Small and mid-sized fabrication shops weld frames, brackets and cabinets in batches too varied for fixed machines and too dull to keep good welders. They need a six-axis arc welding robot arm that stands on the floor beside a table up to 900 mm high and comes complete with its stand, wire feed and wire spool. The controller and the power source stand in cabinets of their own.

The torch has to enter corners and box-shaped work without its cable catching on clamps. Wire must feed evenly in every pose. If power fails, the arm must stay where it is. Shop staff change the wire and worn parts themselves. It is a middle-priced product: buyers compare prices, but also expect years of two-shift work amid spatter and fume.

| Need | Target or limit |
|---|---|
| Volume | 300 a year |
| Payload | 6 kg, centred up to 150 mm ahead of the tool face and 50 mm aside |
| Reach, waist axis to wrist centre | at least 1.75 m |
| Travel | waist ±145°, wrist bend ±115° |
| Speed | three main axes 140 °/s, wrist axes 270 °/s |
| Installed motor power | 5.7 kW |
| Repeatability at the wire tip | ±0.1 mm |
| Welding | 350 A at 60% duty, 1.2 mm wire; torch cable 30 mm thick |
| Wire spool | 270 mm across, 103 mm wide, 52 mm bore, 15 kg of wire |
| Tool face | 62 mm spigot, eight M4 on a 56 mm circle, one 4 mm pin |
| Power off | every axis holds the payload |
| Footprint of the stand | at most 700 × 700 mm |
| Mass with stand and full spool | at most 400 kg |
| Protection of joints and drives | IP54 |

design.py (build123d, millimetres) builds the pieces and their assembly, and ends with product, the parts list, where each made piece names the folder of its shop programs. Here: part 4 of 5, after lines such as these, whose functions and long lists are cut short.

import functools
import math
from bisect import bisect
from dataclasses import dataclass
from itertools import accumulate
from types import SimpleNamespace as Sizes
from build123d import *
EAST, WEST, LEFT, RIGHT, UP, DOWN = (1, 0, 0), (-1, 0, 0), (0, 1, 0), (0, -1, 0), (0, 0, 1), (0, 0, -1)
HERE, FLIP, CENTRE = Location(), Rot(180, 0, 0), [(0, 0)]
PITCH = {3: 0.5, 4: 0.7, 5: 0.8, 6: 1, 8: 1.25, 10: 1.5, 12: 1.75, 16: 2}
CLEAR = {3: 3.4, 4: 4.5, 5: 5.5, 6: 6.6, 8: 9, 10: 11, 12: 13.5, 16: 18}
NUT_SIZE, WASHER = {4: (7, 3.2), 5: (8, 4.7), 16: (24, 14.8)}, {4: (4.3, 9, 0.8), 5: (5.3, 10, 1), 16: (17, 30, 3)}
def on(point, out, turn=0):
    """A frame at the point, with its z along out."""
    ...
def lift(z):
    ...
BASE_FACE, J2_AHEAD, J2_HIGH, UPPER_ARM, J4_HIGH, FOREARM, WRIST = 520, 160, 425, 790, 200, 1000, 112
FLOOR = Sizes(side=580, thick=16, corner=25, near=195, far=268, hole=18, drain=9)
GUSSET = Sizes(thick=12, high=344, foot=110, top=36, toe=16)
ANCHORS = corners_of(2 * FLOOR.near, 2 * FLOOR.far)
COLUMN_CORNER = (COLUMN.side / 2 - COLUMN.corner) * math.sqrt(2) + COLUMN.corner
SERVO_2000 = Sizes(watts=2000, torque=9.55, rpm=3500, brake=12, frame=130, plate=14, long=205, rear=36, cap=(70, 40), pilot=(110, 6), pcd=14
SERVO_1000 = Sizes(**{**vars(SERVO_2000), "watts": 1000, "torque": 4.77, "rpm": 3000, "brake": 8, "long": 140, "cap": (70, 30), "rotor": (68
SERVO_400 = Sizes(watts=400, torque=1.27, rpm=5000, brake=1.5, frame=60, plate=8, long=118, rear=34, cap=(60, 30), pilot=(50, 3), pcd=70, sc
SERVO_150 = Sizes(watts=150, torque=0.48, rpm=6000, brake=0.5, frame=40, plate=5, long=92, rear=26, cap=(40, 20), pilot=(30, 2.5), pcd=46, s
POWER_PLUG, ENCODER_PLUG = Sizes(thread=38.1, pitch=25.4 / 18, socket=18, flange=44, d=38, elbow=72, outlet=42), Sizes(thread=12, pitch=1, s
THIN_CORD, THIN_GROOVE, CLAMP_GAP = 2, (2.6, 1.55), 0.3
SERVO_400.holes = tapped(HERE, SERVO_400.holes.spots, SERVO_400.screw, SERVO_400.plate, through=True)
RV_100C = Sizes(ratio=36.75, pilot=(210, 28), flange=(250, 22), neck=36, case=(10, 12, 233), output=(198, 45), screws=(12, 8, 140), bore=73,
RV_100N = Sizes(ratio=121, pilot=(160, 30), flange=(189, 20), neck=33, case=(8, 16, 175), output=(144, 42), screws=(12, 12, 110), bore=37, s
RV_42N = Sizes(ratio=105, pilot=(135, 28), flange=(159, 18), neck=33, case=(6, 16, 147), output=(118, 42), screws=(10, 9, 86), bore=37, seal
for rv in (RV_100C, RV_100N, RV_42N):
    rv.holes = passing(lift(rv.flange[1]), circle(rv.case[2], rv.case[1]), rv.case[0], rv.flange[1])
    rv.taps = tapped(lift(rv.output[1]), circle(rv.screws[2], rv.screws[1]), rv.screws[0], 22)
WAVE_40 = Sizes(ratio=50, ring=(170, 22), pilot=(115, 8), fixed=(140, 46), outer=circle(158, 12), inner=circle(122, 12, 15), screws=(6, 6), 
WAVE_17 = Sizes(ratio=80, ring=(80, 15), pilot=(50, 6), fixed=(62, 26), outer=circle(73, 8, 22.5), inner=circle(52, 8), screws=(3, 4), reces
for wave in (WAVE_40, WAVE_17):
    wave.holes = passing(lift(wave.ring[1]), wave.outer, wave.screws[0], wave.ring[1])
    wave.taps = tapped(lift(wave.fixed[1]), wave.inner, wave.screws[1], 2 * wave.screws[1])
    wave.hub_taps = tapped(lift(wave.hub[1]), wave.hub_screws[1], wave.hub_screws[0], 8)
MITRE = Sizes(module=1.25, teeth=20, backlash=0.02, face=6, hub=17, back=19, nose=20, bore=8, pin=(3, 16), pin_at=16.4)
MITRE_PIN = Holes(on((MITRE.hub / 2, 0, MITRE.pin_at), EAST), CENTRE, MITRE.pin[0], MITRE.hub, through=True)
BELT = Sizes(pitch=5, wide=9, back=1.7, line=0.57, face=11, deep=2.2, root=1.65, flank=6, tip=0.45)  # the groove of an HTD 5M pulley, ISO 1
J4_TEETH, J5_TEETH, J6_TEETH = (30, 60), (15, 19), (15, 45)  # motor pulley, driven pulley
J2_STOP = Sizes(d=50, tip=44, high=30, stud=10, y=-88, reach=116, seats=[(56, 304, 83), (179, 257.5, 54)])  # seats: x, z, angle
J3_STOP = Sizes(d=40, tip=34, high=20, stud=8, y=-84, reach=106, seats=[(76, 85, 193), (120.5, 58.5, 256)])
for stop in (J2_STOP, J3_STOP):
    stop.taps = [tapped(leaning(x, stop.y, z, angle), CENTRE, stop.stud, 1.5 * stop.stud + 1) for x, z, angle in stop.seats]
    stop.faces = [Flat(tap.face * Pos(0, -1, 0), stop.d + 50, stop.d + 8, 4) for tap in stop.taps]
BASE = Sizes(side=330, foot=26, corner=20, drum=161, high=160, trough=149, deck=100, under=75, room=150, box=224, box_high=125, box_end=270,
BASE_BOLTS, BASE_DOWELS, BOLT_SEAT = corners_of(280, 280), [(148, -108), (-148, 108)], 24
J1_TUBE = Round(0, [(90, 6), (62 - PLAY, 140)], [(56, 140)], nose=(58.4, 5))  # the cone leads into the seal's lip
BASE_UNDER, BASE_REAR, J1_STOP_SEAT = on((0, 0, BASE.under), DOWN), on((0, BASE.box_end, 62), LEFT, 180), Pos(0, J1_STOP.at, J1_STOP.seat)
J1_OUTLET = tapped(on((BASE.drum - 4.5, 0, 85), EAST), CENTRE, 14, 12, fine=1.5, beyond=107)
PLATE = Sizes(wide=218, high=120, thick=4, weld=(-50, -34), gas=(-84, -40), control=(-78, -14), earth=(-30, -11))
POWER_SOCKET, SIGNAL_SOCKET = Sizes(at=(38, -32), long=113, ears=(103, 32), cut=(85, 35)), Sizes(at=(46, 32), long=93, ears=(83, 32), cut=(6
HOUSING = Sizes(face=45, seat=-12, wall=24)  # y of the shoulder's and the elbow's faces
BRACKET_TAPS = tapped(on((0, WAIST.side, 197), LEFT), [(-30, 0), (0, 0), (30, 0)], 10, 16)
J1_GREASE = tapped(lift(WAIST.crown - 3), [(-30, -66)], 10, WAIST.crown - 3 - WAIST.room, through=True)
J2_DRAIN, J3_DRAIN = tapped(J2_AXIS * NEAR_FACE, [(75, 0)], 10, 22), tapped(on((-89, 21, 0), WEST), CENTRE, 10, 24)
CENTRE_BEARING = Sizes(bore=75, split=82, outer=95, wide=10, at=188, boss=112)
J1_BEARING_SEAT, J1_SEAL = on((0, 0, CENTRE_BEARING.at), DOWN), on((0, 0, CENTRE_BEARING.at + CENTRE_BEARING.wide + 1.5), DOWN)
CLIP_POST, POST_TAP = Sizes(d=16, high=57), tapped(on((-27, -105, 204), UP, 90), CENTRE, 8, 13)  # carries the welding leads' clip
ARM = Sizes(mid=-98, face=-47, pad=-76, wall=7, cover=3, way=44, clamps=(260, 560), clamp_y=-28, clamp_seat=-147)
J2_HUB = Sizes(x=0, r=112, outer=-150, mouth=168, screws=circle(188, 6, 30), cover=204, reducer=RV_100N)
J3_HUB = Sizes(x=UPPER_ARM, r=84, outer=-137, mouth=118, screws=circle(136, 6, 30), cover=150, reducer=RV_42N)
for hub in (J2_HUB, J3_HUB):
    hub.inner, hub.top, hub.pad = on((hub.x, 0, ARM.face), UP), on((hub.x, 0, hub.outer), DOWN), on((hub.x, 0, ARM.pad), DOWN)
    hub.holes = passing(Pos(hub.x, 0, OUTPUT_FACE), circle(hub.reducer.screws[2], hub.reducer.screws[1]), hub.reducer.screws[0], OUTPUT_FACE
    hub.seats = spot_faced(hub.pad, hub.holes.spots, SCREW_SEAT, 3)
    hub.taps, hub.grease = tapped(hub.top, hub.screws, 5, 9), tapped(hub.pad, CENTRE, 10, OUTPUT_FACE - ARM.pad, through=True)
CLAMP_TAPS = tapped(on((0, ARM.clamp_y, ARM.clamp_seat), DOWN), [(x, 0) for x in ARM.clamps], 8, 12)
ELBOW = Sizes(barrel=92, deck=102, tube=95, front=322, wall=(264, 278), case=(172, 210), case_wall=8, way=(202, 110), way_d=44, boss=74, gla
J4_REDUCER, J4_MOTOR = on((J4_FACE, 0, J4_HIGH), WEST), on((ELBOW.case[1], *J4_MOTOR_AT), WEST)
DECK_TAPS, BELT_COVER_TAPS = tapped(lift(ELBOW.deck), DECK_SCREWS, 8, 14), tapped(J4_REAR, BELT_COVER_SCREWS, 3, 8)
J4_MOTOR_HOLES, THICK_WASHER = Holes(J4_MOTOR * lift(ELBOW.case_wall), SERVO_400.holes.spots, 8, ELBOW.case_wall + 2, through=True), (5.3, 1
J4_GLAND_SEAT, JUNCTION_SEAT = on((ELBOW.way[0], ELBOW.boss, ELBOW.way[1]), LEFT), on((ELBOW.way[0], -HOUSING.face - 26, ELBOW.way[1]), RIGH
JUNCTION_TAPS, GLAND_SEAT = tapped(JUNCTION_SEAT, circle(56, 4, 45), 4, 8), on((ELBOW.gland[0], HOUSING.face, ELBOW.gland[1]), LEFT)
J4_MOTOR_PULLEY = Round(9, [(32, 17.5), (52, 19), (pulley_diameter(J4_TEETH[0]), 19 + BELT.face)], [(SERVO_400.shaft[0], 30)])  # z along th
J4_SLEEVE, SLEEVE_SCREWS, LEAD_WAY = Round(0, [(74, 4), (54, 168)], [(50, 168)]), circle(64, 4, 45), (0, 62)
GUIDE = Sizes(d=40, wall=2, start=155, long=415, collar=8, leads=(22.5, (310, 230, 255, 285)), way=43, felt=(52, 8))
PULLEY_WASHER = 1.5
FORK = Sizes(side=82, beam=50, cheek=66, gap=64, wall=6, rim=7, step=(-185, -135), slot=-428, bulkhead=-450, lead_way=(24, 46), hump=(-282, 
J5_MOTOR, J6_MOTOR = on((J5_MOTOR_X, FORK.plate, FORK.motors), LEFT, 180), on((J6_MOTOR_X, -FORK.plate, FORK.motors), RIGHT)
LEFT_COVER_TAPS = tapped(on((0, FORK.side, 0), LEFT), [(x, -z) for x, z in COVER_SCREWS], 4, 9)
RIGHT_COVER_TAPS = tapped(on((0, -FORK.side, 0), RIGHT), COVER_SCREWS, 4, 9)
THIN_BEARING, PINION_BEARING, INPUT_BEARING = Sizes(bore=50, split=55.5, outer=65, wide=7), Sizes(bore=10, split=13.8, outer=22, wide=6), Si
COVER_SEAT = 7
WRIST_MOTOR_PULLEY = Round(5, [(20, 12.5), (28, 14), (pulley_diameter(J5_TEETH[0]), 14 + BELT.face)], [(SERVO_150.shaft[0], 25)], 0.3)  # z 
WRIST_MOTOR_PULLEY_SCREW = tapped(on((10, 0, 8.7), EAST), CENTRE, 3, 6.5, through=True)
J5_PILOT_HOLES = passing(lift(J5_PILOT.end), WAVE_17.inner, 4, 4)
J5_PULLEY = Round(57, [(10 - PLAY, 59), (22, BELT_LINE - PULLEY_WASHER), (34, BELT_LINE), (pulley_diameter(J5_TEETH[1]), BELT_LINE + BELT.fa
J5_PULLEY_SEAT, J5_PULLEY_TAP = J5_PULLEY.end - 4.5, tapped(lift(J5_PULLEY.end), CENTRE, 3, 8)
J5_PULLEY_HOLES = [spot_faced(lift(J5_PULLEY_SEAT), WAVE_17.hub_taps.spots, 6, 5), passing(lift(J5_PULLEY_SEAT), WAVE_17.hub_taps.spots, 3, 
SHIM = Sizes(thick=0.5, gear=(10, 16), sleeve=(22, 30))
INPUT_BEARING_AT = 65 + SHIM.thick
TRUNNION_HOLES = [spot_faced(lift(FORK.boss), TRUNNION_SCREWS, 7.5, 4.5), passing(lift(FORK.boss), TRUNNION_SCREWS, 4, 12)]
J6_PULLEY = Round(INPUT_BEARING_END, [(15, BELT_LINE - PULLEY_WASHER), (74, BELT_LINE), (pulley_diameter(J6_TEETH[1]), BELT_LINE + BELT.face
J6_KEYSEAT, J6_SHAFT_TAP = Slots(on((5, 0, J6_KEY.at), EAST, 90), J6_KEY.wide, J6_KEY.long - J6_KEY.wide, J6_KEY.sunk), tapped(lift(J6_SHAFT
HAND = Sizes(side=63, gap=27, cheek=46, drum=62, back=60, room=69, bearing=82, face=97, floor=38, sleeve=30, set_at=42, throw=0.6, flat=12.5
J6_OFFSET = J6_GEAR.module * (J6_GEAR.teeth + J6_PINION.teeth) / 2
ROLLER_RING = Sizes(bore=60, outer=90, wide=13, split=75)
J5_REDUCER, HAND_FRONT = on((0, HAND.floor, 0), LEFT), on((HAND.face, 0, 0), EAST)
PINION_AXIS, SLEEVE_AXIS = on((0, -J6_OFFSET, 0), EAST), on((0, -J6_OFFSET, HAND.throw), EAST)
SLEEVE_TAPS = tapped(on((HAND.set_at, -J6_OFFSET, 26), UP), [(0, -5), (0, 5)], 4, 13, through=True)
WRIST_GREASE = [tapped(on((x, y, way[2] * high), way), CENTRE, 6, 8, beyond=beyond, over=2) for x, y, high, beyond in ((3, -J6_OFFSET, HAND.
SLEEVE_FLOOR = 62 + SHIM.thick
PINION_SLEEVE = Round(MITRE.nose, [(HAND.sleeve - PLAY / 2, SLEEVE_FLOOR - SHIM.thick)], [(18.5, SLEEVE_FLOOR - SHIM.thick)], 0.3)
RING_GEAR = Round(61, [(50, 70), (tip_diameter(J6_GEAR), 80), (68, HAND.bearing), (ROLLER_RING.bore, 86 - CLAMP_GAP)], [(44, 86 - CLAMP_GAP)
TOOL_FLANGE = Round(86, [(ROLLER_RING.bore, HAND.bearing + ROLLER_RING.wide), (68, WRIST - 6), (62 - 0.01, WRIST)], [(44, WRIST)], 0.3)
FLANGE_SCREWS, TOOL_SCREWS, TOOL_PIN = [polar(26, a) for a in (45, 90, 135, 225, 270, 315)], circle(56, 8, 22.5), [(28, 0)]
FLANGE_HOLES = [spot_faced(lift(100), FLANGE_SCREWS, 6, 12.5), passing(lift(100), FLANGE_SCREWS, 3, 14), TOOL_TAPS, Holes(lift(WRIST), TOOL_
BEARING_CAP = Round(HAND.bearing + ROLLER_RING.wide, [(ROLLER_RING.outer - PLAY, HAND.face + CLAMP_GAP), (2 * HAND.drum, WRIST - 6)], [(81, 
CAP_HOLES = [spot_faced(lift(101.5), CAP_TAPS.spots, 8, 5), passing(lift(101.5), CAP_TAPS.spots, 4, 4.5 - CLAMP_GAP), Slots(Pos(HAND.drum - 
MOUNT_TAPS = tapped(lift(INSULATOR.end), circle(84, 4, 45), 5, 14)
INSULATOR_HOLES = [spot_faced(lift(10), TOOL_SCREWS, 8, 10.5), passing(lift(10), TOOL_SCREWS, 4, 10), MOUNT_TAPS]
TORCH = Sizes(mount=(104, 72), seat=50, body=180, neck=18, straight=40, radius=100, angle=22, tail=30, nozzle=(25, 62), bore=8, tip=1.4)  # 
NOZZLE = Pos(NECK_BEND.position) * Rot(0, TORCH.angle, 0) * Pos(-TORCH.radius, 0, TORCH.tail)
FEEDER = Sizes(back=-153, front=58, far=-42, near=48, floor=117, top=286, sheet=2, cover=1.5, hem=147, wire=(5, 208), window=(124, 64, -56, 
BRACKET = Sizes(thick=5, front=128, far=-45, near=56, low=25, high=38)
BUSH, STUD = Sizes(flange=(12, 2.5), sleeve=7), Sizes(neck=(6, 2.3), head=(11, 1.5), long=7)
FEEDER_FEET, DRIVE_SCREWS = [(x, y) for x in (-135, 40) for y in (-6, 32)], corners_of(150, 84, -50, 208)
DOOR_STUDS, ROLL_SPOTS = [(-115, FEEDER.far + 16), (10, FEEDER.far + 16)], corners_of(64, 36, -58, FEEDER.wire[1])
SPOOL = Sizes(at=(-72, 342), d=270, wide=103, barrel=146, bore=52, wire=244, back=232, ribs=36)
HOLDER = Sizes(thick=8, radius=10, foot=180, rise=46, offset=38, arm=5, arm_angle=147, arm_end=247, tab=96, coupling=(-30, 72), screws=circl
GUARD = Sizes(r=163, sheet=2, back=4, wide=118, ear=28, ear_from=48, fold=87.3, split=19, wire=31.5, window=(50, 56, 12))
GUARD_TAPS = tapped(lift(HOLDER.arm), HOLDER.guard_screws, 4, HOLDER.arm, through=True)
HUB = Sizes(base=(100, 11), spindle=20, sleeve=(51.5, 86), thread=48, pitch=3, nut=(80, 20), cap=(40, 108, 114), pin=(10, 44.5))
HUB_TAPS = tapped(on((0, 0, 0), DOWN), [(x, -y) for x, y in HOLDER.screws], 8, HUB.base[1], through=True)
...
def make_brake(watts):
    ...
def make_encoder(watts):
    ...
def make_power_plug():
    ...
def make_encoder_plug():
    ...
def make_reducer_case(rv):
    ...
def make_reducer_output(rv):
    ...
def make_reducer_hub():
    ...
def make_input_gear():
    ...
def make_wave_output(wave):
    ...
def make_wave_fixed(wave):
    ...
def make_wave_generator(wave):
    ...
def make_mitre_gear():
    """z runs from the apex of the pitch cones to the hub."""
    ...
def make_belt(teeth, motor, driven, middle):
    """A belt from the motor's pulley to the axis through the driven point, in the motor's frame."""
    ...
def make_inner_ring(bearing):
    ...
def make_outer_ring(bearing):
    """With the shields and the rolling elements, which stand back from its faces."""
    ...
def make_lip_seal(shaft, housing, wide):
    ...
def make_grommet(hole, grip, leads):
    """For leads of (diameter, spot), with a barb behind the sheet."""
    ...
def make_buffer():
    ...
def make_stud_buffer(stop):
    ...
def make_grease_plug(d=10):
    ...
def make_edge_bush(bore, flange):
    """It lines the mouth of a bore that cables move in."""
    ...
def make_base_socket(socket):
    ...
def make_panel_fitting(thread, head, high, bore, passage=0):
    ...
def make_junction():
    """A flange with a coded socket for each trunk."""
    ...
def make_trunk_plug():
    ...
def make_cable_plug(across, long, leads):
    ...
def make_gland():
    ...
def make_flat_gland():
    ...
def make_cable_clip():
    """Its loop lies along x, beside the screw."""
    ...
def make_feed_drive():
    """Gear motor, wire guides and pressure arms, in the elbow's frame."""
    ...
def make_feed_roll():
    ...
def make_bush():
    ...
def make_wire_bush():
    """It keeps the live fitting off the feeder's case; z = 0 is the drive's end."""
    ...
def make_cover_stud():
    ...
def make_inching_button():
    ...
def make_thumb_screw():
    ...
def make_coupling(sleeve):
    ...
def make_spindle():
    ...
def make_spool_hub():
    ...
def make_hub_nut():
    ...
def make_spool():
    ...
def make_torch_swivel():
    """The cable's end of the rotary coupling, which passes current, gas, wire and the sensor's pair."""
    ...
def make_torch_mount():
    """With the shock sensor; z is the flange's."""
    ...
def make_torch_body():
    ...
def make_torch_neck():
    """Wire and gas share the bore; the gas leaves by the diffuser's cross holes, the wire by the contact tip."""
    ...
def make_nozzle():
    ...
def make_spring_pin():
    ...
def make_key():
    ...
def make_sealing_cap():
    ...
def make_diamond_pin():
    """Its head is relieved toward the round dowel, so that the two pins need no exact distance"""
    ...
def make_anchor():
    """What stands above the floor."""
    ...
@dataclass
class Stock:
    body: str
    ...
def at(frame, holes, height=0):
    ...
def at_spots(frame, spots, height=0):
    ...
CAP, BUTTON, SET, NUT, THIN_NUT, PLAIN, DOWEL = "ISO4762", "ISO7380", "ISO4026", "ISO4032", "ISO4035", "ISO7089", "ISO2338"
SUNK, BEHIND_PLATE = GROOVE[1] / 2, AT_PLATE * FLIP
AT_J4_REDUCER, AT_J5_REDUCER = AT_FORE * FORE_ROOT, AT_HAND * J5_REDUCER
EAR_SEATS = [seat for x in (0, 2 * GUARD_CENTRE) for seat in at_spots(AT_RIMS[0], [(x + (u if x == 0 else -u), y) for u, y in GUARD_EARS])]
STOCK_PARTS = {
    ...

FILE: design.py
    "J6 motor set screw": Stock("J6 rotor", SET, 3, 6, at(AT_J6_MOTOR, WRIST_MOTOR_PULLEY_SCREW, -0.5)),
    "J5 motor end screw": Stock("J5 rotor", BUTTON, 3, 8, at(AT_J5_MOTOR, SERVO_150.tip_tap, PULLEY_WASHER)),
    "J6 motor end screw": Stock("J6 rotor", BUTTON, 3, 8, at(AT_J6_MOTOR, SERVO_150.tip_tap, PULLEY_WASHER)),
    "J5 fixed screw": Stock("forearm", CAP, 4, 16, at(AT_J5_INPUT, J5_PILOT_HOLES)),
    "J5 pulley screw": Stock("J5 input", CAP, 3, 35, at(AT_J5_INPUT, J5_PULLEY_HOLES[1])),
    "J5 flange screw": Stock("J5 input", BUTTON, 3, 8, at(AT_J5_INPUT, J5_PULLEY_TAP, PULLEY_WASHER)),
    "Belt cover screw": Stock("forearm", CAP, 4, 14, at(AT_FORE, LEFT_COVER_TAPS, COVER_SEAT) + at(AT_FORE, RIGHT_COVER_TAPS, COVER_SEAT)),
    "J5 output screw": Stock("wrist", CAP, 3, 20, at(AT_J5_REDUCER, WAVE_17.holes)),
    "Trunnion screw": Stock("wrist", CAP, 4, 20, at(AT_TRUNNION, TRUNNION_HOLES[1])),
    "Sleeve set screw": Stock("wrist", SET, 4, 12, at(AT_HAND, SLEEVE_TAPS, HAND.throw + HAND.flat + 12 - SLEEVE_TAPS.face.position.Z)),
    "Wrist grease plug": Stock("wrist", SET, 6, 6, [AT_HAND * tap.face for tap in WRIST_GREASE]),
    "Bearing cap screw": Stock("wrist", CAP, 4, 12, at(AT_J6, CAP_HOLES[1])),
    "J6 pulley screw with thread lock": Stock("J6 input", BUTTON, 4, 8, [AT_J6_INPUT * lift(J6_PULLEY.end + PULLEY_WASHER)]),
    "Bearing cap O-ring": Stock("wrist", "ORING", ROLLER_RING.outer, THIN_CORD, [AT_J6 * lift(HAND.face + CLAMP_GAP - THIN_GROOVE[1] / 2)]),
    "Flange screw": Stock("flange", CAP, 3, 20, at(AT_FLANGE, FLANGE_HOLES[1])),
    "Tool dowel": Stock("flange", DOWEL, 4, 10, at_spots(AT_TORCH, TOOL_PIN, -6)),
    "Insulator screw": Stock("flange", CAP, 4, 16, at(AT_TORCH, INSULATOR_HOLES[1])),
    "Torch screw": Stock("flange", CAP, 5, 40, at_spots(AT_TORCH, MOUNT_TAPS.spots, TORCH.seat)),
    "Deck screw with thread lock": Stock("elbow", CAP, 8, 16, at(AT_ELBOW, DECK_TAPS, BRACKET.thick)),
    "Feeder washer": Stock("elbow", PLAIN, 5, 0, at_spots(AT_ELBOW, FEEDER_FEET, FEEDER.floor + FEEDER.sheet + BUSH.flange[1])),
    "Feeder screw": Stock("elbow", CAP, 5, 20, at_spots(AT_ELBOW, FEEDER_FEET, FEEDER.floor + FEEDER.sheet + BUSH.flange[1] + WASHER[5][2])),
    "Drive screw": Stock("elbow", BUTTON, 5, 10, at(AT_ELBOW, DRIVE_TAPS, FEEDER.sheet)),
    "Cover stud nut": Stock("elbow", NUT, 4, 0, [place * FLIP for place in at_spots(AT_ELBOW, DOOR_STUDS, FEEDER.top - FEEDER.sheet)]),
    "Spool bracket screw with thread lock": Stock("waist", CAP, 10, 20, at(AT_WAIST, BRACKET_TAPS, HOLDER.thick)),
    "Spindle screw": Stock("waist", CAP, 8, 22, at(AT_HUB, HUB_TAPS, HOLDER.arm + HOLDER.thick)),
    "Guard screw": Stock("waist", BUTTON, 4, 8, at(AT_CONDUIT_ARM, GUARD_TAPS, GUARD.back)),
    "Guard ear screw": Stock("waist", BUTTON, 4, 10, [seat * lift(GUARD.sheet) for seat in EAR_SEATS]),
    "Guard ear nut": Stock("waist", NUT, 4, 0, [seat * FLIP * lift(GUARD.sheet) for seat in EAR_SEATS]),
    "Coupling nut": Stock("waist", THIN_NUT, 12, 0, [AT_COUPLING * FLIP * lift(HOLDER.arm)]),
}


def stock(name):
    part = STOCK_PARTS[name]
    return [place * standard(part.kind, part.d, part.length) for place in part.places]


MOTORS = {"J1": (SERVO_2000, 1, AT_J1_MOTOR), "J2": (SERVO_2000, 2, AT_J2_MOTOR), "J3": (SERVO_1000, 1, AT_J3_MOTOR), "J4": (SERVO_400, 1, AT_J4_MOTOR), "J5": (SERVO_150, 1, AT_J5_MOTOR), "J6": (SERVO_150, 2, AT_J6_MOTOR)}
SMALL_BEARINGS, AT_INPUT_BEARING = [AT_PINION * lift(z) for z in (PINION_SLEEVE.start, PINION_SLEEVE.end - PINION_BEARING.wide)], AT_J6_INPUT * lift(INPUT_BEARING_AT)
MITRES = [AT_J6_INPUT * lift(J6_OFFSET), AT_PINION]
J2_BUFFERS, J3_BUFFERS = ([frame * tap.face for tap in stop.taps] for frame, stop in ((AT_WAIST, J2_STOP), (AT_ELBOW, J3_STOP)))
AT_CENTRE_BEARING, AT_THIN_BEARING, AT_ROLLER_RING = AT_WAIST * lift(CENTRE_BEARING.at), AT_TRUNNION * lift(FORK.boss - THIN_BEARING.wide), AT_J6 * lift(HAND.bearing)
FITTINGS = {"Weld socket": (20, 30, 14, 13, PLATE.weld), "Gas fitting": (12, 17, 20, 8, PLATE.gas), "Control socket": (16, 22, 12, 14, PLATE.control)}  # thread, head, height, bore, place

if __name__ == "__main__":
    gusset, motor_plate, wrist_pulley, wrist_flange, input_gear = make_gusset(), make_motor_plate(), make_wrist_motor_pulley(), make_wrist_pulley_flange(), make_input_gear()
    anchor, small_inner, small_outer, trunk_plug, wire_bush = make_anchor(), make_inner_ring(PINION_BEARING), make_outer_ring(PINION_BEARING), make_trunk_plug(), make_wire_bush()
    assembly = Compound(children=[
        # pedestal and base
        HERE * make_floor_plate(),  # Floor plate-1
        lift(FLOOR.thick) * make_column(),  # Column-1
        *[Rot(0, 0, turn) * Pos(COLUMN_CORNER, GUSSET.thick / 2, FLOOR.thick) * Rot(90, 0, 0) * gusset for turn in (45, 135, 225, 315)],  # Gusset
        AT_TOP * make_top_plate(),  # Top plate-1
        *[place * anchor for place in at_spots(HERE, ANCHORS)],  # Anchor
        AT_BASE * Pos(*BASE_DOWELS[1]) * Rot(0, 0, Vector(BASE_DOWELS[1]).get_angle(Vector(EAST))) * make_diamond_pin(),  # Diamond pin-1
        AT_BASE * make_base(),  # Base-1
        AT_BASE * lift(BASE.under - J1_TUBE.outside[0][1]) * make_j1_cable_tube(),  # J1 cable tube-1
        AT_BASE * BASE_UNDER * lift(J1_TUBE.outside[0][1]) * make_edge_bush(J1_TUBE.inside[0][0], 68),  # J1 tube bush-1
        AT_BASE * J1_STOP_SEAT * make_stop_core(),  # Stop core-1
        AT_BASE * J1_STOP_SEAT * make_buffer(),  # Buffer-1
        AT_BASE * J1_OUTLET.face * make_grease_plug(J1_OUTLET.d),  # Outlet plug-1
        AT_PLATE * make_connector_plate(),  # Connector plate-1
        AT_BOARD * make_battery_board(),  # Battery board-1
        AT_PLATE * Pos(*POWER_SOCKET.at, PLATE.thick) * make_base_socket(POWER_SOCKET),  # Power socket-1
        AT_PLATE * Pos(*SIGNAL_SOCKET.at, PLATE.thick) * make_base_socket(SIGNAL_SOCKET),  # Base socket-1
        AT_PLATE * Pos(*PLATE.weld, PLATE.thick) * make_panel_fitting(*FITTINGS["Weld socket"][:4]),  # Weld socket-1
        AT_PLATE * Pos(*PLATE.gas, PLATE.thick) * make_panel_fitting(*FITTINGS["Gas fitting"][:4], passage=5),  # Gas fitting-1
        AT_PLATE * Pos(*PLATE.control, PLATE.thick) * make_panel_fitting(*FITTINGS["Control socket"][:4]),  # Control socket-1
        AT_PLATE * Pos(*PLATE.weld) * FLIP * standard(THIN_NUT, 20),  # Weld socket nut-1
        AT_PLATE * Pos(*PLATE.gas) * FLIP * standard(THIN_NUT, 12),  # Gas fitting nut-1
        AT_PLATE * Pos(*PLATE.control) * FLIP * standard(THIN_NUT, 16),  # Control socket nut-1
        # J1 and waist
        AT_J1_OUTPUT * make_reducer_output(RV_100C),  # J1 reducer output-1
        AT_J1_CASE * make_reducer_case(RV_100C),  # J1 reducer case-1
        AT_J1_CASE * make_reducer_hub(),  # J1 reducer input-1
        AT_WAIST * make_j1_centre_gear(),  # J1 centre gear-1
        AT_CENTRE_BEARING * make_inner_ring(CENTRE_BEARING),  # J1 bearing inner ring-1
        AT_CENTRE_BEARING * make_outer_ring(CENTRE_BEARING),  # J1 bearing outer ring-1
        AT_J1_ROTOR * make_j1_pinion(),  # J1 pinion-1
        AT_WAIST * make_waist(),  # Waist-1
        AT_WAIST * J1_SEAL * lift(-8) * make_lip_seal(J1_TUBE.outside[1][0], 80, 8),  # J1 seal-1
        AT_WAIST * lift(J1_PLUG.start) * make_cable_plug(J1_PLUG.d, J1_PLUG.end - J1_PLUG.start, J1_LEADS),  # J1 cable plug-1
        # J2 and upper arm
        AT_J2_CASE * make_reducer_case(RV_100N),  # J2 reducer case-1
        AT_J2_OUTPUT * make_reducer_output(RV_100N),  # J2 reducer output-1
        AT_J2_MOTOR * lift(HOUSING.face - HOUSING.seat) * input_gear,  # J2 reducer input-1
        AT_ARM * make_upper_arm(),  # Upper arm-1
        AT_ARM * J2_HUB.top * make_shoulder_cover(),  # Shoulder cover-1
        AT_ARM * J3_HUB.top * make_elbow_cover(),  # Elbow cover-1
        AT_ARM * J2_HUB.top * lift(ARM.cover) * make_grommet(ARM.way, ARM.cover, [*TRUNK_LEADS, EARTH_LEAD]),  # Shoulder grommet-1
        AT_ARM * J3_HUB.top * lift(ARM.cover) * make_grommet(ARM.way, ARM.cover, TRUNK_LEADS),  # Hub grommet-1
        *[place * make_stud_buffer(J2_STOP) for place in J2_BUFFERS],  # J2 buffer
        *[place * make_cable_clip() for place in at(AT_ARM, CLAMP_TAPS) + at(AT_WAIST, POST_TAP, CLIP_POST.high)],  # Cable clip
        AT_WAIST * POST_TAP.face * ring(CLEAR[8], CLIP_POST.d, 0, CLIP_POST.high),  # Clip post-1
        # J3 and elbow
        AT_J3_OUTPUT * make_reducer_output(RV_42N),  # J3 reducer output-1
        AT_J3_CASE * make_reducer_case(RV_42N),  # J3 reducer case-1
        AT_J3_MOTOR * lift(HOUSING.face - HOUSING.seat) * input_gear,  # J3 reducer input-1
        AT_ELBOW * make_elbow_housing(),  # Elbow housing-1
        AT_ELBOW * JUNCTION_SEAT * make_junction(),  # Elbow junction-1
        *[place * trunk_plug for place in at_spots(AT_ELBOW * JUNCTION_SEAT, JUNCTION.sockets)],  # Trunk plug
        AT_ELBOW * GLAND_SEAT * make_gland(),  # J3 gland-1
        AT_ELBOW * J4_GLAND_SEAT * make_flat_gland(),  # J4 gland-1
        *[place * make_stud_buffer(J3_STOP) for place in J3_BUFFERS],  # J3 buffer
        *[place * make_grease_plug() for place in at(AT_WAIST, J1_GREASE) + at(AT_WAIST, J2_DRAIN) + at(AT_ARM, J2_HUB.grease) + at(AT_ARM, J3_HUB.grease) + at(AT_ELBOW, J3_DRAIN)],  # Grease plug
        # J4
        AT_J4_MOTOR * make_j4_motor_pulley(),  # J4 motor pulley-1
        *[place * ring(*THICK_WASHER[:2], 0, THICK_WASHER[2]) for place in at(AT_ELBOW, J4_MOTOR_HOLES)],  # J4 motor washer
        AT_J4_MOTOR * lift(J4_MOTOR_PULLEY.end) * make_j4_pulley_flange(),  # J4 pulley flange-1
        AT_J4_MOTOR * make_belt(J4_TEETH, J4_MOTOR, (0, 0, J4_HIGH), J4_MOTOR_PULLEY.end - BELT.face / 2 - 0.5),  # J4 belt-1
        AT_J4_AXIS * make_j4_pulley(),  # J4 pulley-1
        AT_ELBOW * J4_REDUCER * make_wave_generator(WAVE_40),  # J4 wave generator-1
        AT_ELBOW * J4_REDUCER * make_wave_fixed(WAVE_40),  # J4 circular spline-1
        AT_J4_REDUCER * make_wave_output(WAVE_40),  # J4 flexspline-1
        AT_BELT_COVER * make_j4_belt_cover(),  # J4 belt cover-1
        AT_BELT_COVER * Pos(*LEAD_WAY, ELBOW.cover) * make_grommet(24, ELBOW.cover, WRIST_LEADS),  # Wrist lead grommet-1
        AT_SLEEVE * make_j4_sleeve(),  # J4 sleeve-1
        AT_COLLAR * make_guide_collar(),  # Guide collar-1
        AT_J4_AXIS * lift(GUIDE.start) * make_guide_tube(),  # Guide tube-1
        AT_FORE * ALONG_X * lift(FORK.bulkhead) * ring(GUIDE.d, GUIDE.felt[0], 0, GUIDE.felt[1]),  # Felt ring-1
        AT_FORE * on((FORK.bulkhead, 0, FORK.lead_way[1]), EAST) * make_cable_plug(FORK.lead_way[0] + 0.6, 12, WRIST_LEADS),  # Lead plug-1
        # forearm and J5
        AT_FORE * make_forearm(),  # Forearm-1

        AT_FORE * LEFT_COVER_TAPS.face * make_left_belt_cover(),  # Left belt cover-1
        AT_FORE * RIGHT_COVER_TAPS.face * make_right_belt_cover(),  # Right belt cover-1
        *[place * motor_plate for place in (AT_J5_MOTOR, AT_J6_MOTOR)],  # Motor plate
        *[place * wrist_pulley for place in (AT_J5_MOTOR, AT_J6_MOTOR)],  # Wrist motor pulley
        *[place * lift(WRIST_MOTOR_PULLEY.end) * wrist_flange for place in (AT_J5_MOTOR, AT_J6_MOTOR)],  # Wrist pulley flange
        AT_J5_MOTOR * make_belt(J5_TEETH, J5_MOTOR, (0, 0, 0), WRIST_MOTOR_PULLEY.end - BELT.face / 2),  # J5 belt-1
        AT_J6_MOTOR * make_belt(J6_TEETH, J6_MOTOR, (0, 0, 0), WRIST_MOTOR_PULLEY.end - BELT.face / 2),  # J6 belt-1
        AT_J5_INPUT * make_j5_pulley(),  # J5 pulley-1
        AT_J5_INPUT * lift(J5_PULLEY.end) * make_j5_pulley_flange(),  # J5 pulley flange-1
        AT_J5_INPUT * make_j5_pilot_ring(),  # J5 pilot ring-1
        AT_FORE * J5_REDUCER * make_wave_generator(WAVE_17),  # J5 wave generator-1
        AT_FORE * J5_REDUCER * make_wave_fixed(WAVE_17),  # J5 circular spline-1
        AT_J5_REDUCER * make_wave_output(WAVE_17),  # J5 flexspline-1
        AT_THIN_BEARING * make_outer_ring(THIN_BEARING),  # J5 bearing outer ring-1
        AT_THIN_BEARING * make_inner_ring(THIN_BEARING),  # J5 bearing inner ring-1
        # wrist and J6
        AT_HAND * make_wrist_housing(),  # Wrist housing-1
        AT_TRUNNION * make_trunnion(),  # Trunnion-1
        AT_J6_INPUT * make_j6_input_shaft(),  # J6 input shaft-1
        AT_J6_INPUT * J6_KEYSEAT.face * make_key(),  # J6 key-1
        AT_J6_INPUT * make_j6_pulley(),  # J6 pulley-1
        AT_J6_INPUT * lift(J6_PULLEY.end) * make_j6_pulley_flange(),  # J6 pulley flange-1
        AT_INPUT_BEARING * make_inner_ring(INPUT_BEARING),  # Input bearing inner ring-1
        AT_INPUT_BEARING * make_outer_ring(INPUT_BEARING),  # Input bearing outer ring-1
        AT_INPUT_BEARING * ring(*SHIM.gear, -SHIM.thick, 0),  # Gear shim-1
        *[place * make_mitre_gear() for place in MITRES],  # Mitre gear
        *[place * MITRE_PIN.face * lift(-MITRE.hub / 2) * make_spring_pin() for place in MITRES],  # Spring pin
        AT_PINION * make_j6_pinion_shaft(),  # J6 pinion shaft-1
        AT_HAND * SLEEVE_AXIS * make_pinion_sleeve(),  # Pinion sleeve-1
        AT_HAND * SLEEVE_AXIS * ring(*SHIM.sleeve, PINION_SLEEVE.end, SLEEVE_FLOOR),  # Sleeve shim-1
        *[place * small_inner for place in SMALL_BEARINGS],  # Shaft bearing inner ring
        *[place * small_outer for place in SMALL_BEARINGS],  # Shaft bearing outer ring
        AT_HAND * SLEEVE_AXIS * lift(4.5 - HAND.cheek) * make_sealing_cap(),  # Sealing cap-1
        AT_J6 * lift(HAND.room - 5) * make_lip_seal(RING_GEAR.outside[0][0], 60, 5),  # J6 inner seal-1
        AT_FLANGE * make_j6_ring_gear(),  # J6 ring gear-1
        AT_FLANGE * lift(RING_GEAR.start) * FLIP * make_edge_bush(RING_GEAR.inside[0][0], RING_GEAR.outside[0][0] - 1),  # J6 bore liner-1
        AT_ROLLER_RING * make_outer_ring(ROLLER_RING),  # J6 bearing outer ring-1
        AT_ROLLER_RING * make_inner_ring(ROLLER_RING),  # J6 bearing inner ring-1
        AT_FLANGE * make_tool_flange(),  # Tool flange-1
        AT_J6 * make_bearing_cap(),  # Bearing cap-1
        AT_J6 * lift(BEARING_CAP.inside[1][1] + 5) * FLIP * make_lip_seal(TOOL_FLANGE.outside[1][0], 80, 5),  # J6 outer seal-1
        # motors
        *[place * make_stator(2000) for place in (AT_J1_MOTOR, AT_J2_MOTOR)],  # Servo 2000 stator
        *[place * make_rotor(2000) for place in (AT_J1_ROTOR, AT_J2_MOTOR)],  # Servo 2000 rotor
        *[place * make_brake(2000) for place in (AT_J1_MOTOR, AT_J2_MOTOR)],  # Servo 2000 brake
        *[place * make_encoder(2000) for place in (AT_J1_MOTOR, AT_J2_MOTOR)],  # Servo 2000 encoder
        AT_J3_MOTOR * make_stator(1000),  # Servo 1000 stator-1
        AT_J3_MOTOR * make_rotor(1000),  # Servo 1000 rotor-1
        AT_J3_MOTOR * make_brake(1000),  # Servo 1000 brake-1
        AT_J3_MOTOR * make_encoder(1000),  # Servo 1000 encoder-1
        AT_J4_MOTOR * make_stator(400),  # Servo 400 stator-1
        AT_J4_MOTOR * make_rotor(400),  # Servo 400 rotor-1
        AT_J4_MOTOR * make_brake(400),  # Servo 400 brake-1
        AT_J4_MOTOR * make_encoder(400),  # Servo 400 encoder-1
        *[place * make_stator(150) for place in (AT_J5_MOTOR, AT_J6_MOTOR)],  # Servo 150 stator
        *[place * make_rotor(150) for place in (AT_J5_MOTOR, AT_J6_MOTOR)],  # Servo 150 rotor
        *[place * make_brake(150) for place in (AT_J5_MOTOR, AT_J6_MOTOR)],  # Servo 150 brake
        *[place * make_encoder(150) for place in (AT_J5_MOTOR, AT_J6_MOTOR)],  # Servo 150 encoder
        *[place * servo.power * make_power_plug() for servo, _, place in MOTORS.values() if servo.key],  # Power plug
        *[place * servo.signal * make_encoder_plug() for servo, _, place in MOTORS.values() if servo.key],  # Encoder plug
        # torch
        AT_TORCH * make_insulating_disc(),  # Insulating disc-1
        AT_TORCH * make_torch_mount(),  # Torch mount-1
        AT_TORCH * make_torch_swivel(),  # Torch swivel-1
        AT_TORCH * make_torch_body(),  # Torch body-1
        AT_TORCH * make_torch_neck(),  # Torch neck-1
        AT_TORCH * NOZZLE * make_nozzle(),  # Torch nozzle-1
        # wire feeder
        AT_BRACKET * make_feeder_bracket(),  # Feeder bracket-1
        AT_BRACKET * lift(BRACKET.thick) * make_feeder_insulator(),  # Feeder insulator-1
        AT_CASE * make_feeder_case(),  # Feeder case-1
        *[place * make_bush() for place in at_spots(AT_ELBOW, FEEDER_FEET, FEEDER.floor + FEEDER.sheet)],  # Feeder bush
        *[place * make_cover_stud() for place in at_spots(AT_ELBOW, DOOR_STUDS, FEEDER.top)],  # Cover stud
        AT_DOOR * make_feeder_cover(),  # Feeder cover-1
        AT_DOOR * lift(FEEDER.cover) * make_feeder_window(),  # Feeder window-1
        AT_ELBOW * make_feed_drive(),  # Feed drive-1
        *[AT_ELBOW * on((x, FEEDER.wire[0], z), LEFT) * make_feed_roll() for x, z in ROLL_SPOTS],  # Feed roll
        AT_ELBOW * LATCH_TAP.face * lift(FEEDER.pane + FEEDER.cover) * make_thumb_screw(),  # Thumb screw-1
        AT_ELBOW * on((FEEDER.front, *FEEDER.leads), EAST, 180) * make_grommet(34, FEEDER.sheet, WELD_LEADS),  # Feeder grommet-1
        AT_OUTLET * make_coupling(34),  # Power pin-1
        AT_BUTTON * make_inching_button(),  # Inching button-1
        AT_BUTTON * FLIP * lift(FEEDER.sheet) * standard(THIN_NUT, 12),  # Button nut-1
        *[place * wire_bush for place in (AT_INLET, AT_OUTLET)],  # Wire bush
        *[place * make_coupling(18) for place in (AT_COUPLING, AT_INLET)],  # Conduit coupling
        # spool
        AT_HOLDER * make_spool_bracket(),  # Spool bracket-1
        AT_CONDUIT_ARM * make_conduit_arm(),  # Conduit arm-1
        AT_HUB * make_guard_back(),  # Guard back-1
        AT_RIMS[0] * make_upper_guard_rim(),  # Upper guard rim-1
        AT_RIMS[1] * make_lower_guard_rim(),  # Lower guard rim-1
        AT_HUB * make_spindle(),  # Spool spindle-1
        AT_SPOOL_AXIS * lift(HOLDER.arm) * make_spool_hub(),  # Spool hub-1
        AT_HUB * lift(HUB.sleeve[1]) * make_hub_nut(),  # Hub nut-1
        AT_SPOOL * make_spool(),  # Spool-1
        AT_SPOOL * ring(SPOOL.barrel, SPOOL.wire, 4, SPOOL.wide - 7),  # Welding wire-1
        # standard parts
        *stock("Anchor washer"),  # Anchor washer
        *stock("Anchor nut"),  # Anchor nut
        *stock("Base dowel"),  # Base dowel
        *stock("Base washer"),  # Base washer
        *stock("Base bolt"),  # Base bolt
        *stock("Connector plate screw"),  # Connector plate screw
        *stock("Socket screw"),  # Socket screw
        *stock("Earth screw"),  # Earth screw
        *stock("Earth nut"),  # Earth nut
        *stock("Base earth screw"),  # Base earth screw
        *stock("Base plug"),  # Base plug
        *stock("Standoff"),  # Standoff
        *stock("Board screw"),  # Board screw
        *stock("Cable tube screw"),  # Cable tube screw
        *stock("J1 tube O-ring"),  # J1 tube O-ring
        *stock("J1 output screw"),  # J1 output screw
        *stock("J1 output O-ring"),  # J1 output O-ring
        *stock("Post screw"),  # Post screw
        *stock("Waist earth screw"),  # Waist earth screw
        *stock("Arm earth screw"),  # Arm earth screw
        *stock("J1 case O-ring"),  # J1 case O-ring
        *stock("J1 case screw"),  # J1 case screw
        *stock("Centre gear screw"),  # Centre gear screw
        *stock("J1 pinion set screw"),  # J1 pinion set screw
        *stock("J1 motor O-ring"),  # J1 motor O-ring
        *stock("J1 motor screw"),  # J1 motor screw
        *stock("J2 case O-ring"),  # J2 case O-ring
        *stock("J2 case screw"),  # J2 case screw
        *stock("J2 motor O-ring"),  # J2 motor O-ring
        *stock("J2 motor screw"),  # J2 motor screw
        *stock("J2 draw screw"),  # J2 draw screw
        *stock("J2 output O-ring"),  # J2 output O-ring
        *stock("J2 output screw"),  # J2 output screw
        *stock("J3 output O-ring"),  # J3 output O-ring
        *stock("J3 output screw"),  # J3 output screw
        *stock("Hub cover screw"),  # Hub cover screw
        *stock("Clip screw"),  # Clip screw
        *stock("J3 case O-ring"),  # J3 case O-ring
        *stock("J3 case screw"),  # J3 case screw
        *stock("J3 motor O-ring"),  # J3 motor O-ring
        *stock("J3 motor screw"),  # J3 motor screw
        *stock("J3 draw screw"),  # J3 draw screw
        *stock("Junction screw"),  # Junction screw
        *stock("J4 motor screw"),  # J4 motor screw
        *stock("J4 motor set screw"),  # J4 motor set screw
        *stock("J4 motor end screw"),  # J4 motor end screw
        *stock("J4 pulley screw"),  # J4 pulley screw
        *stock("J4 wall screw"),  # J4 wall screw
        *stock("J4 cover screw"),  # J4 cover screw
        *stock("Sleeve screw with thread lock"),  # Sleeve screw with thread lock
        *stock("Collar set screw"),  # Collar set screw
        *stock("J4 output screw"),  # J4 output screw
        *stock("J5 motor screw"),  # J5 motor screw
        *stock("J6 motor screw"),  # J6 motor screw
        *stock("J5 plate screw"),  # J5 plate screw
        *stock("J6 plate screw"),  # J6 plate screw
        *stock("J5 motor set screw"),  # J5 motor set screw
        *stock("J6 motor set screw"),  # J6 motor set screw
        *stock("J5 motor end screw"),  # J5 motor end screw
        *stock("J6 motor end screw"),  # J6 motor end screw
        *stock("J5 fixed screw"),  # J5 fixed screw
        *stock("J5 pulley screw"),  # J5 pulley screw
        *stock("J5 flange screw"),  # J5 flange screw
        *stock("Belt cover screw"),  # Belt cover screw
        *stock("J5 output screw"),  # J5 output screw
        *stock("Trunnion screw"),  # Trunnion screw
        *stock("Sleeve set screw"),  # Sleeve set screw
        *stock("Wrist grease plug"),  # Wrist grease plug
        *stock("Bearing cap screw"),  # Bearing cap screw
        *stock("J6 pulley screw with thread lock"),  # J6 pulley screw with thread lock
        *stock("Bearing cap O-ring"),  # Bearing cap O-ring
        *stock("Flange screw"),  # Flange screw
        *stock("Tool dowel"),  # Tool dowel
        *stock("Insulator screw"),  # Insulator screw
        *stock("Torch screw"),  # Torch screw
        *stock("Deck screw with thread lock"),  # Deck screw with thread lock
        *stock("Feeder washer"),  # Feeder washer
        *stock("Feeder screw"),  # Feeder screw
        *stock("Drive screw"),  # Drive screw
        *stock("Cover stud nut"),  # Cover stud nut
        *stock("Spool bracket screw with thread lock"),  # Spool bracket screw with thread lock
        *stock("Spindle screw"),  # Spindle screw
        *stock("Guard screw"),  # Guard screw
        *stock("Guard ear screw"),  # Guard ear screw
        *stock("Guard ear nut"),  # Guard ear nut
        *stock("Coupling nut"),  # Coupling nut
    ])

    def copies(*names):
        """Copies by name: a name alone is its first copy, or all copies of a standard part; (name, 2, 3) picks them."""
        out = []
        for name in names:
            name, *numbers = name if isinstance(name, tuple) else (name, *range(1, len(STOCK_PARTS[name].places) + 1)) if name in STOCK_PARTS else (name, 1)
            out += [name if name.startswith("@") else f"{name}-{k}" for k in numbers]
        return out

    def motor(joint, *parts):
        servo, number, _ = MOTORS[joint]
        return [(f"Servo {servo.watts} {part}", number) for part in parts or ("stator", "rotor", "brake", "encoder")]

    def point(frame, x=0, y=0, z=0):
        return [round(v, 4) for v in (frame * Pos(x, y, z)).position]

    def heading(frame, way=UP):
        return [round(v, 6) for v in (frame * Pos(way)).position - frame.position]

    def made(folder, material, finish):
        return {"folder": folder, "material": material, "finish": finish}

    def bought(name, finish, material, grams, *threads):
        return {"bought": name, "finish": finish, "material": material, "grams": grams, **({"threads": [t for group in threads for t in group]} if threads else {})}

    def thread(male, d, pitch, start, end, face=HERE):
        return [{"male": male, "d": d, "pitch": pitch, "from": point(face, z=start), "to": point(face, z=end)}]

    def servo_pieces(servo):
        name = f"AC servo motor {servo.frame} frame {servo.watts} W {servo.torque} N m, {servo.rpm} rpm at most, with {servo.brake} N m brake 24 V and multi-turn absolute encoder"
        name += ", oil seal" if servo.key else ", plug-in leads, tapped flange" if servo.holes.kind == "tap" else ", plug-in leads"
        sockets = [thread(True, POWER_PLUG.thread, POWER_PLUG.pitch, POWER_PLUG.socket, 3, servo.power)] if servo.key else [servo.holes.threads()] if servo.holes.kind == "tap" else []
        signal = [thread(True, ENCODER_PLUG.thread, ENCODER_PLUG.pitch, ENCODER_PLUG.socket, 1, servo.signal)] if servo.key else []
        parts = (("stator", "black paint", "aluminium", sockets), ("rotor", "steel", "steel", [servo.tip_tap.threads()]), ("brake", "black paint", "steel", []), ("encoder", "black plastic", "PA6", signal))
        return {f"Servo {servo.watts} {part}": bought(name, finish, material, grams, *threads) for (part, finish, material, threads), grams in zip(parts, servo.grams)}

    def rv_pieces(joint, name, rv, *input_threads):
        name = f"cycloidal reducer {name}, {rv.ratio}:1, with main bearings and seal"
        return {f"{joint} reducer case": bought(name, "blackened steel", "steel", rv.grams[0]), f"{joint} reducer output": bought(name, "steel", "steel", rv.grams[1], rv.taps.threads()),
                f"{joint} reducer input": bought(name, "steel", "steel", rv.grams[2], *input_threads)}

    def wave_pieces(joint, size, wave, sealing):
        name = f"strain wave reducer size {size}, {wave.ratio}:1, hollow shaft with {wave.bore} bore, {sealing}, with crossed roller bearing"
        return {f"{joint} flexspline": bought(name, "steel", "steel", wave.grams[0]), f"{joint} circular spline": bought(name, "blackened steel", "steel", wave.grams[1], wave.taps.threads()),
                f"{joint} wave generator": bought(name, "steel", "steel", wave.grams[2], wave.hub_taps.threads())}

    def rings(bearing, name, inner, outer):
        return {f"{bearing} inner ring": bought(name, "steel", "steel", inner), f"{bearing} outer ring": bought(name, "steel", "steel", outer)}

    def stud_buffer(stop, grams):
        return bought(f"polyurethane stop buffer {stop.d}x{stop.high}, 92 Shore A, with M{stop.stud} stud", "black rubber", "polyurethane", grams, thread(True, stop.stud, PITCH[stop.stud], 0, -1.2 * stop.stud))

    def put(frame, travel, *names, way=UP):
        return [{"put": copies(*names), "from": heading(frame, way), "travel": travel}]

    def lead(frame, moves, *names):
        return [{"put": copies(*names), "path": [heading(frame, move) for move in moves]}]

    def first(*names):
        return [{"put": copies(*names)}]

    def fit(*names):
        """Standard parts go in along their own axes."""
        steps = []
        for name in names:
            name, *numbers = name if isinstance(name, tuple) else (name,)
            part, ways = STOCK_PARTS[name], {}
            for k in numbers or range(1, len(part.places) + 1):
                ways.setdefault(tuple(heading(part.places[k - 1], DOWN if part.kind == "STANDOFF" else UP)), []).append(f"{name}-{k}")
            steps += [{"put": group, "from": list(way), "travel": max(part.length, 25) + 5} for way, group in ways.items()]
        return steps

    def group(name, *steps):
        return [{"group": name, "steps": [step for some in steps for step in some]}]

    def reducer(joint, frame, *more):
        return group(f"{joint} reducer", first(*(f"{joint} reducer {part}" for part in ("case", "output", "input"))), put(frame, 30, f"{joint} case O-ring", way=DOWN), put(frame, 10, f"{joint} output O-ring"), *more)

    def side_drive(joint, number, case, frame):
        return [*reducer(joint, case), *put(case, 120, f"@{joint} reducer"), *fit(f"{joint} case screw"), *group(f"{joint} motor", first(*motor(joint)), put(frame, 70, f"{joint} motor O-ring")),
                *put(frame, 80, f"@{joint} motor", way=DOWN), *fit(f"{joint} motor screw", f"{joint} draw screw"), *plugs(joint, number)]

    def buffers(name, places):
        return [step for k, place in enumerate(places, 1) for step in put(place, 20, (name, k))]

    def plugs(joint, number):
        servo, _, frame = MOTORS[joint]
        return put(frame * servo.power, 25, ("Power plug", number), ("Encoder plug", number))

    def wrist_drive(joint, number, frame):
        return [*group(f"{joint} motor", first(*motor(joint)), put(frame, 35, ("Motor plate", number)), fit(f"{joint} motor screw"), put(frame, 30, ("Wrist motor pulley", number)), fit(f"{joint} motor set screw")),
                *put(frame, 150, f"@{joint} motor"), *fit(f"{joint} plate screw"), *put(frame, 20, f"{joint} belt"), *put(frame, 10, ("Wrist pulley flange", number)), *fit(f"{joint} motor end screw")]

    def bearing(name, number=1):
        return (f"{name} inner ring", number), (f"{name} outer ring", number)

    def pose(seconds, *angles, spool, **more):
        """The torch cable stands still in the wrist, so its swivel turns back by J4 and J6."""
        move = dict(zip(MOTORS, angles))
        return {"move": {**move, "swivel": -move["J4"] - move["J6"], "spool": spool}, "seconds": seconds, **more}

    def hinge(name, on_body, moves, frame, way=UP, **more):
        return {"name": name, "type": "hinge", "on": on_body, "moves": moves, "at": point(frame), "axis": heading(frame, way), **more}

    def travel(low, high, now):
        return [round(low - now, 1), round(high - now, 1)]

    def couple(follows, drive, follower, driver, **more):
        return {"follows": follows, "drive": drive, "between": copies(follower, driver), **more}

    def drive(joint, rated, peak, speed, **more):
        return {"joint": joint, "by": copies(*motor(joint, "stator", "rotor")), "rated": rated, "peak": peak, "speed": speed, "brake": True, **more}

    def seat(frame, d):
        return {"at": point(frame), "d": d, "size": "H7", "ra": 1.6}

    def dowel_holes(z):
        return [{"at": [x, y, z], "size": "H7", "position": 0.04} for x, y in BASE_DOWELS]

    def fixed(joint):
        return motor(joint, "stator", "brake", "encoder")

    BLACK, WHITE, ALLOY, GEAR_STEEL, MILD, CASTING = "black paint", "white paint", "aluminium 6061-T6", "case-hardening steel 16MnCr5", "mild steel S235", "aluminium A356"
    TORCH_NAME, DRIVE_NAME, HUB_NAME, WIRE_NAME = "through-arm MIG torch 350 A at 60% duty, air-cooled, 22 degree neck, with shock sensor and endless rotary coupling", "four-roll wire drive with 24 V 80 W gear motor, encoder and gas valve, on an insulating base", "spool hub with drag brake", "welding wire 1.2 on a 270 spool"
    BODIES = {
        "frame": [],
        "waist": ["Waist", "J1 reducer case", "J1 seal", "J1 bearing outer ring", "J1 cable plug", "J2 reducer case", *fixed("J1"), *fixed("J2"), ("Power plug", 1, 2), ("Encoder plug", 1, 2), ("J2 buffer", 1, 2), ("Grease plug", 1, 2), "Clip post", ("Cable clip", 3),
                  "Spool bracket", "Conduit arm", "Guard back", "Upper guard rim", "Lower guard rim", "Spool spindle", "Conduit coupling"],
        "upper arm": ["Upper arm", "J2 reducer output", "J3 reducer output", "Shoulder cover", "Elbow cover", "Shoulder grommet", "Hub grommet", ("Cable clip", 1, 2), ("Grease plug", 3, 4)],
        "elbow": ["Elbow housing", "J3 reducer case", *fixed("J3"), *fixed("J4"), ("Power plug", 3), ("Encoder plug", 3), ("J3 buffer", 1, 2), ("Grease plug", 5), "Elbow junction", ("Trunk plug", 1, 2), "J3 gland", "J4 gland", "J4 belt", "J4 circular spline",
                  ("J4 motor washer", 1, 2, 3, 4), "J4 belt cover", "Wrist lead grommet", "J4 sleeve", "Guide collar", "Guide tube", "Feeder bracket", "Feeder insulator", "Feeder case", "Feeder cover", "Feeder window", "Feed drive", ("Feed roll", 1, 2, 3, 4), "Thumb screw",
                  ("Feeder bush", 1, 2, 3, 4), ("Cover stud", 1, 2), "Feeder grommet", ("Wire bush", 1, 2), "Inching button", "Button nut", "Power pin", ("Conduit coupling", 2)],
        "forearm": ["Forearm", "J4 flexspline", "Felt ring", "Lead plug", "Left belt cover", "Right belt cover", ("Motor plate", 1, 2), *fixed("J5"), *fixed("J6"), "J5 belt", "J6 belt", "J5 pilot ring", "J5 circular spline", "J5 bearing outer ring"],
        "wrist": ["Wrist housing", "J5 flexspline", "Trunnion", "J5 bearing inner ring", "Pinion sleeve", "Sleeve shim", ("Shaft bearing outer ring", 1, 2), "Input bearing outer ring", "Sealing cap", "J6 inner seal", "J6 bearing outer ring", "Bearing cap", "J6 outer seal"],
        "flange": ["Tool flange", "J6 ring gear", "J6 bore liner", "J6 bearing inner ring", "Insulating disc", "Torch mount", "Torch body", "Torch neck", "Torch nozzle"],
        "swivel": ["Torch swivel"],
        "J1 input": ["J1 reducer input", "J1 centre gear", "J1 bearing inner ring"],
        "J1 rotor": [*motor("J1", "rotor"), "J1 pinion"],
        "J2 rotor": [*motor("J2", "rotor"), "J2 reducer input"],
        "J3 rotor": [*motor("J3", "rotor"), "J3 reducer input"],
        "J4 input": ["J4 wave generator", "J4 pulley"],
        "J4 rotor": [*motor("J4", "rotor"), "J4 motor pulley", "J4 pulley flange"],
        "J5 input": ["J5 wave generator", "J5 pulley", "J5 pulley flange"],
        "J5 rotor": [*motor("J5", "rotor"), "Wrist motor pulley", "Wrist pulley flange"],
        "J6 pinion": ["J6 pinion shaft", ("Mitre gear", 2), ("Spring pin", 2), ("Shaft bearing inner ring", 1, 2)],
        "J6 input": ["J6 input shaft", "Mitre gear", "Spring pin", "Gear shim", "J6 key", "J6 pulley", "J6 pulley flange", "Input bearing inner ring"],
        "J6 rotor": [*motor("J6", "rotor"), ("Wrist motor pulley", 2), ("Wrist pulley flange", 2)],
        "spool": ["Spool hub", "Hub nut", "Spool", "Welding wire"],
    }
    # Covers, connector plate and trunnion close on flange sealant, and the window lies on a bead of elastic adhesive; neither is drawn
    JOINS = {
        "weld": [("Column", "Floor plate"), ("Top plate", "Column"), *((("Gusset", k), other) for k in range(1, 5) for other in ("Column", "Floor plate"))],
        "press": [("Base dowel", "Top plate"), ("Diamond pin", "Top plate"), *((("Standoff", k), "Connector plate") for k in range(1, 5)), ("J1 seal", "Waist"), ("J1 cable plug", "Waist"),
                  ("Stop core", "Base"), ("J1 tube bush", "J1 cable tube"), ("J1 bearing inner ring", "J1 centre gear"), ("Lead plug", "Forearm"), ("J6 bore liner", "J6 ring gear"),
                  ("J5 bearing inner ring", "Trunnion"), ("Sealing cap", "Wrist housing"), ("J6 inner seal", "Wrist housing"), ("J6 outer seal", "Bearing cap"), ("Tool dowel", "Tool flange"),
                  *((("Spring pin", k), other) for k, shaft in ((1, "J6 input shaft"), (2, "J6 pinion shaft")) for other in (shaft, ("Mitre gear", k))),
                  *(pair for k in (1, 2) for pair in zip(bearing("Shaft bearing", k), ("J6 pinion shaft", "Pinion sleeve"))), *zip(bearing("Input bearing"), ("J6 input shaft", "Trunnion"))],
        "snap": [("Shoulder grommet", "Shoulder cover"), ("Hub grommet", "Elbow cover"), ("Wrist lead grommet", "J4 belt cover"), ("Feeder grommet", "Feeder case")],
        "glue": [("Buffer", "Stop core"), ("Felt ring", "Forearm"), ("Feeder window", "Feeder cover"), ("Upper guard rim", "Guard back"), ("Lower guard rim", "Guard back")],
    }
    # The harness is made on the bench and drawn in with the joints at mid-travel, before its split plugs, grommets and clips are closed round it:
    # the sockets' modules pass the J1 tube, and the trunk plugs pass the upper arm's covers and windows. It has no steps here
    # Each belt is drawn tight by its motor, with a spring balance, before the motor's screws are tightened.
    ORDER = [
        *first("Floor plate"), *put(HERE, 20, "Column"), *put(HERE, 20, ("Gusset", 1, 2, 3, 4)), *put(HERE, 20, "Top plate"), *fit("Base dowel"), *put(HERE, 35, "Diamond pin"),
        *put(HERE, 110, ("Anchor", 1, 2, 3, 4)), *fit("Anchor washer", "Anchor nut"),
        *group("base",
               first("Base"), fit("Base plug"), put(J1_OUTLET.face, 15, "Outlet plug"), put(HERE, 50, "Stop core"), put(HERE, 45, "Buffer"),
               group("waist",
                     first("Waist"), put(HERE, 70, "J1 seal", way=DOWN), reducer("J1", AT_J1_CASE, put(HERE, 20, "J1 centre gear"), fit("Centre gear screw"), put(HERE, 15, *bearing("J1 bearing"))),
                     put(AT_J1_CASE, 80, "@J1 reducer"), fit("J1 case screw"),
                     group("J1 motor", first(*motor("J1")), put(AT_J1_MOTOR, 70, "J1 motor O-ring"), put(AT_J1_MOTOR, 50, "J1 pinion"), fit("J1 pinion set screw")), put(HERE, 80, "@J1 motor"), fit("J1 motor screw"), plugs("J1", 1),
                     put(HERE, 20, "Grease plug"), put(AT_WAIST, 20, ("Grease plug", 2), way=LEFT), side_drive("J2", 2, AT_J2_CASE, AT_J2_MOTOR), buffers("J2 buffer", J2_BUFFERS),
                     put(HERE, 20, "Clip post"), put(HERE, 20, ("Cable clip", 3)), fit("Post screw", "Waist earth screw")),
               put(HERE, 90, "@waist"), fit("J1 output screw"), fit("J1 tube O-ring"), put(HERE, 230, "J1 cable tube", way=DOWN), fit("Cable tube screw", "Base earth screw"), put(HERE, 90, "J1 tube bush", way=DOWN), put(HERE, 20, "J1 cable plug"),
               group("connector plate",
                     first("Connector plate"), fit("Standoff"), put(AT_PLATE, 30, "Power socket", "Base socket", *FITTINGS), fit("Socket screw", "Earth screw", "Earth nut"), *(put(BEHIND_PLATE, 20, f"{name} nut") for name in FITTINGS),
                     put(AT_BOARD, 10, "Battery board"), fit("Board screw")),
               put(AT_PLATE, 50, "@connector plate"), fit("Connector plate screw")),
        *put(HERE, 30, "@base"), *(step for name in ("Base washer", "Base bolt") for k, (x, y) in enumerate(BASE_BOLTS, 1) for step in lead(HERE, [(0, 0, 60), (2 * x, 2 * y, 0)], (name, k))),
        *put(AT_J2_CASE, 60, "Upper arm"), *fit("J2 output screw", "Arm earth screw"), *put(AT_J2_CASE, 90, ("Grease plug", 3)),
        *group("elbow",
               first("Elbow housing"), side_drive("J3", 3, AT_J3_CASE, AT_J3_MOTOR), buffers("J3 buffer", J3_BUFFERS), put(AT_ELBOW, 20, ("Grease plug", 5), way=WEST),
               put(AT_J3_CASE, 25, "Elbow junction"), fit("Junction screw"), put(AT_ELBOW, 20, "J3 gland", "J4 gland", way=LEFT),
               group("J4 motor", first(*motor("J4")), put(AT_J4_MOTOR, 30, "J4 motor pulley"), fit("J4 motor set screw")), put(AT_J4_MOTOR, 50, "@J4 motor", way=DOWN),
               put(AT_J4_MOTOR, 40, ("J4 motor washer", 1, 2, 3, 4)), fit("J4 motor screw")),
        *put(AT_ELBOW, 60, "@elbow", way=LEFT), *fit("J3 output screw"), *put(AT_J3_CASE, 80, ("Grease plug", 4)),
        *put(AT_J3_CASE, 10, "Shoulder cover", "Elbow cover"), *fit("Hub cover screw"), *put(AT_J3_CASE, 15, "Shoulder grommet", "Hub grommet", ("Cable clip", 1, 2)), *fit("Clip screw"), *put(AT_J3_CASE, 20, ("Trunk plug", 1, 2)),
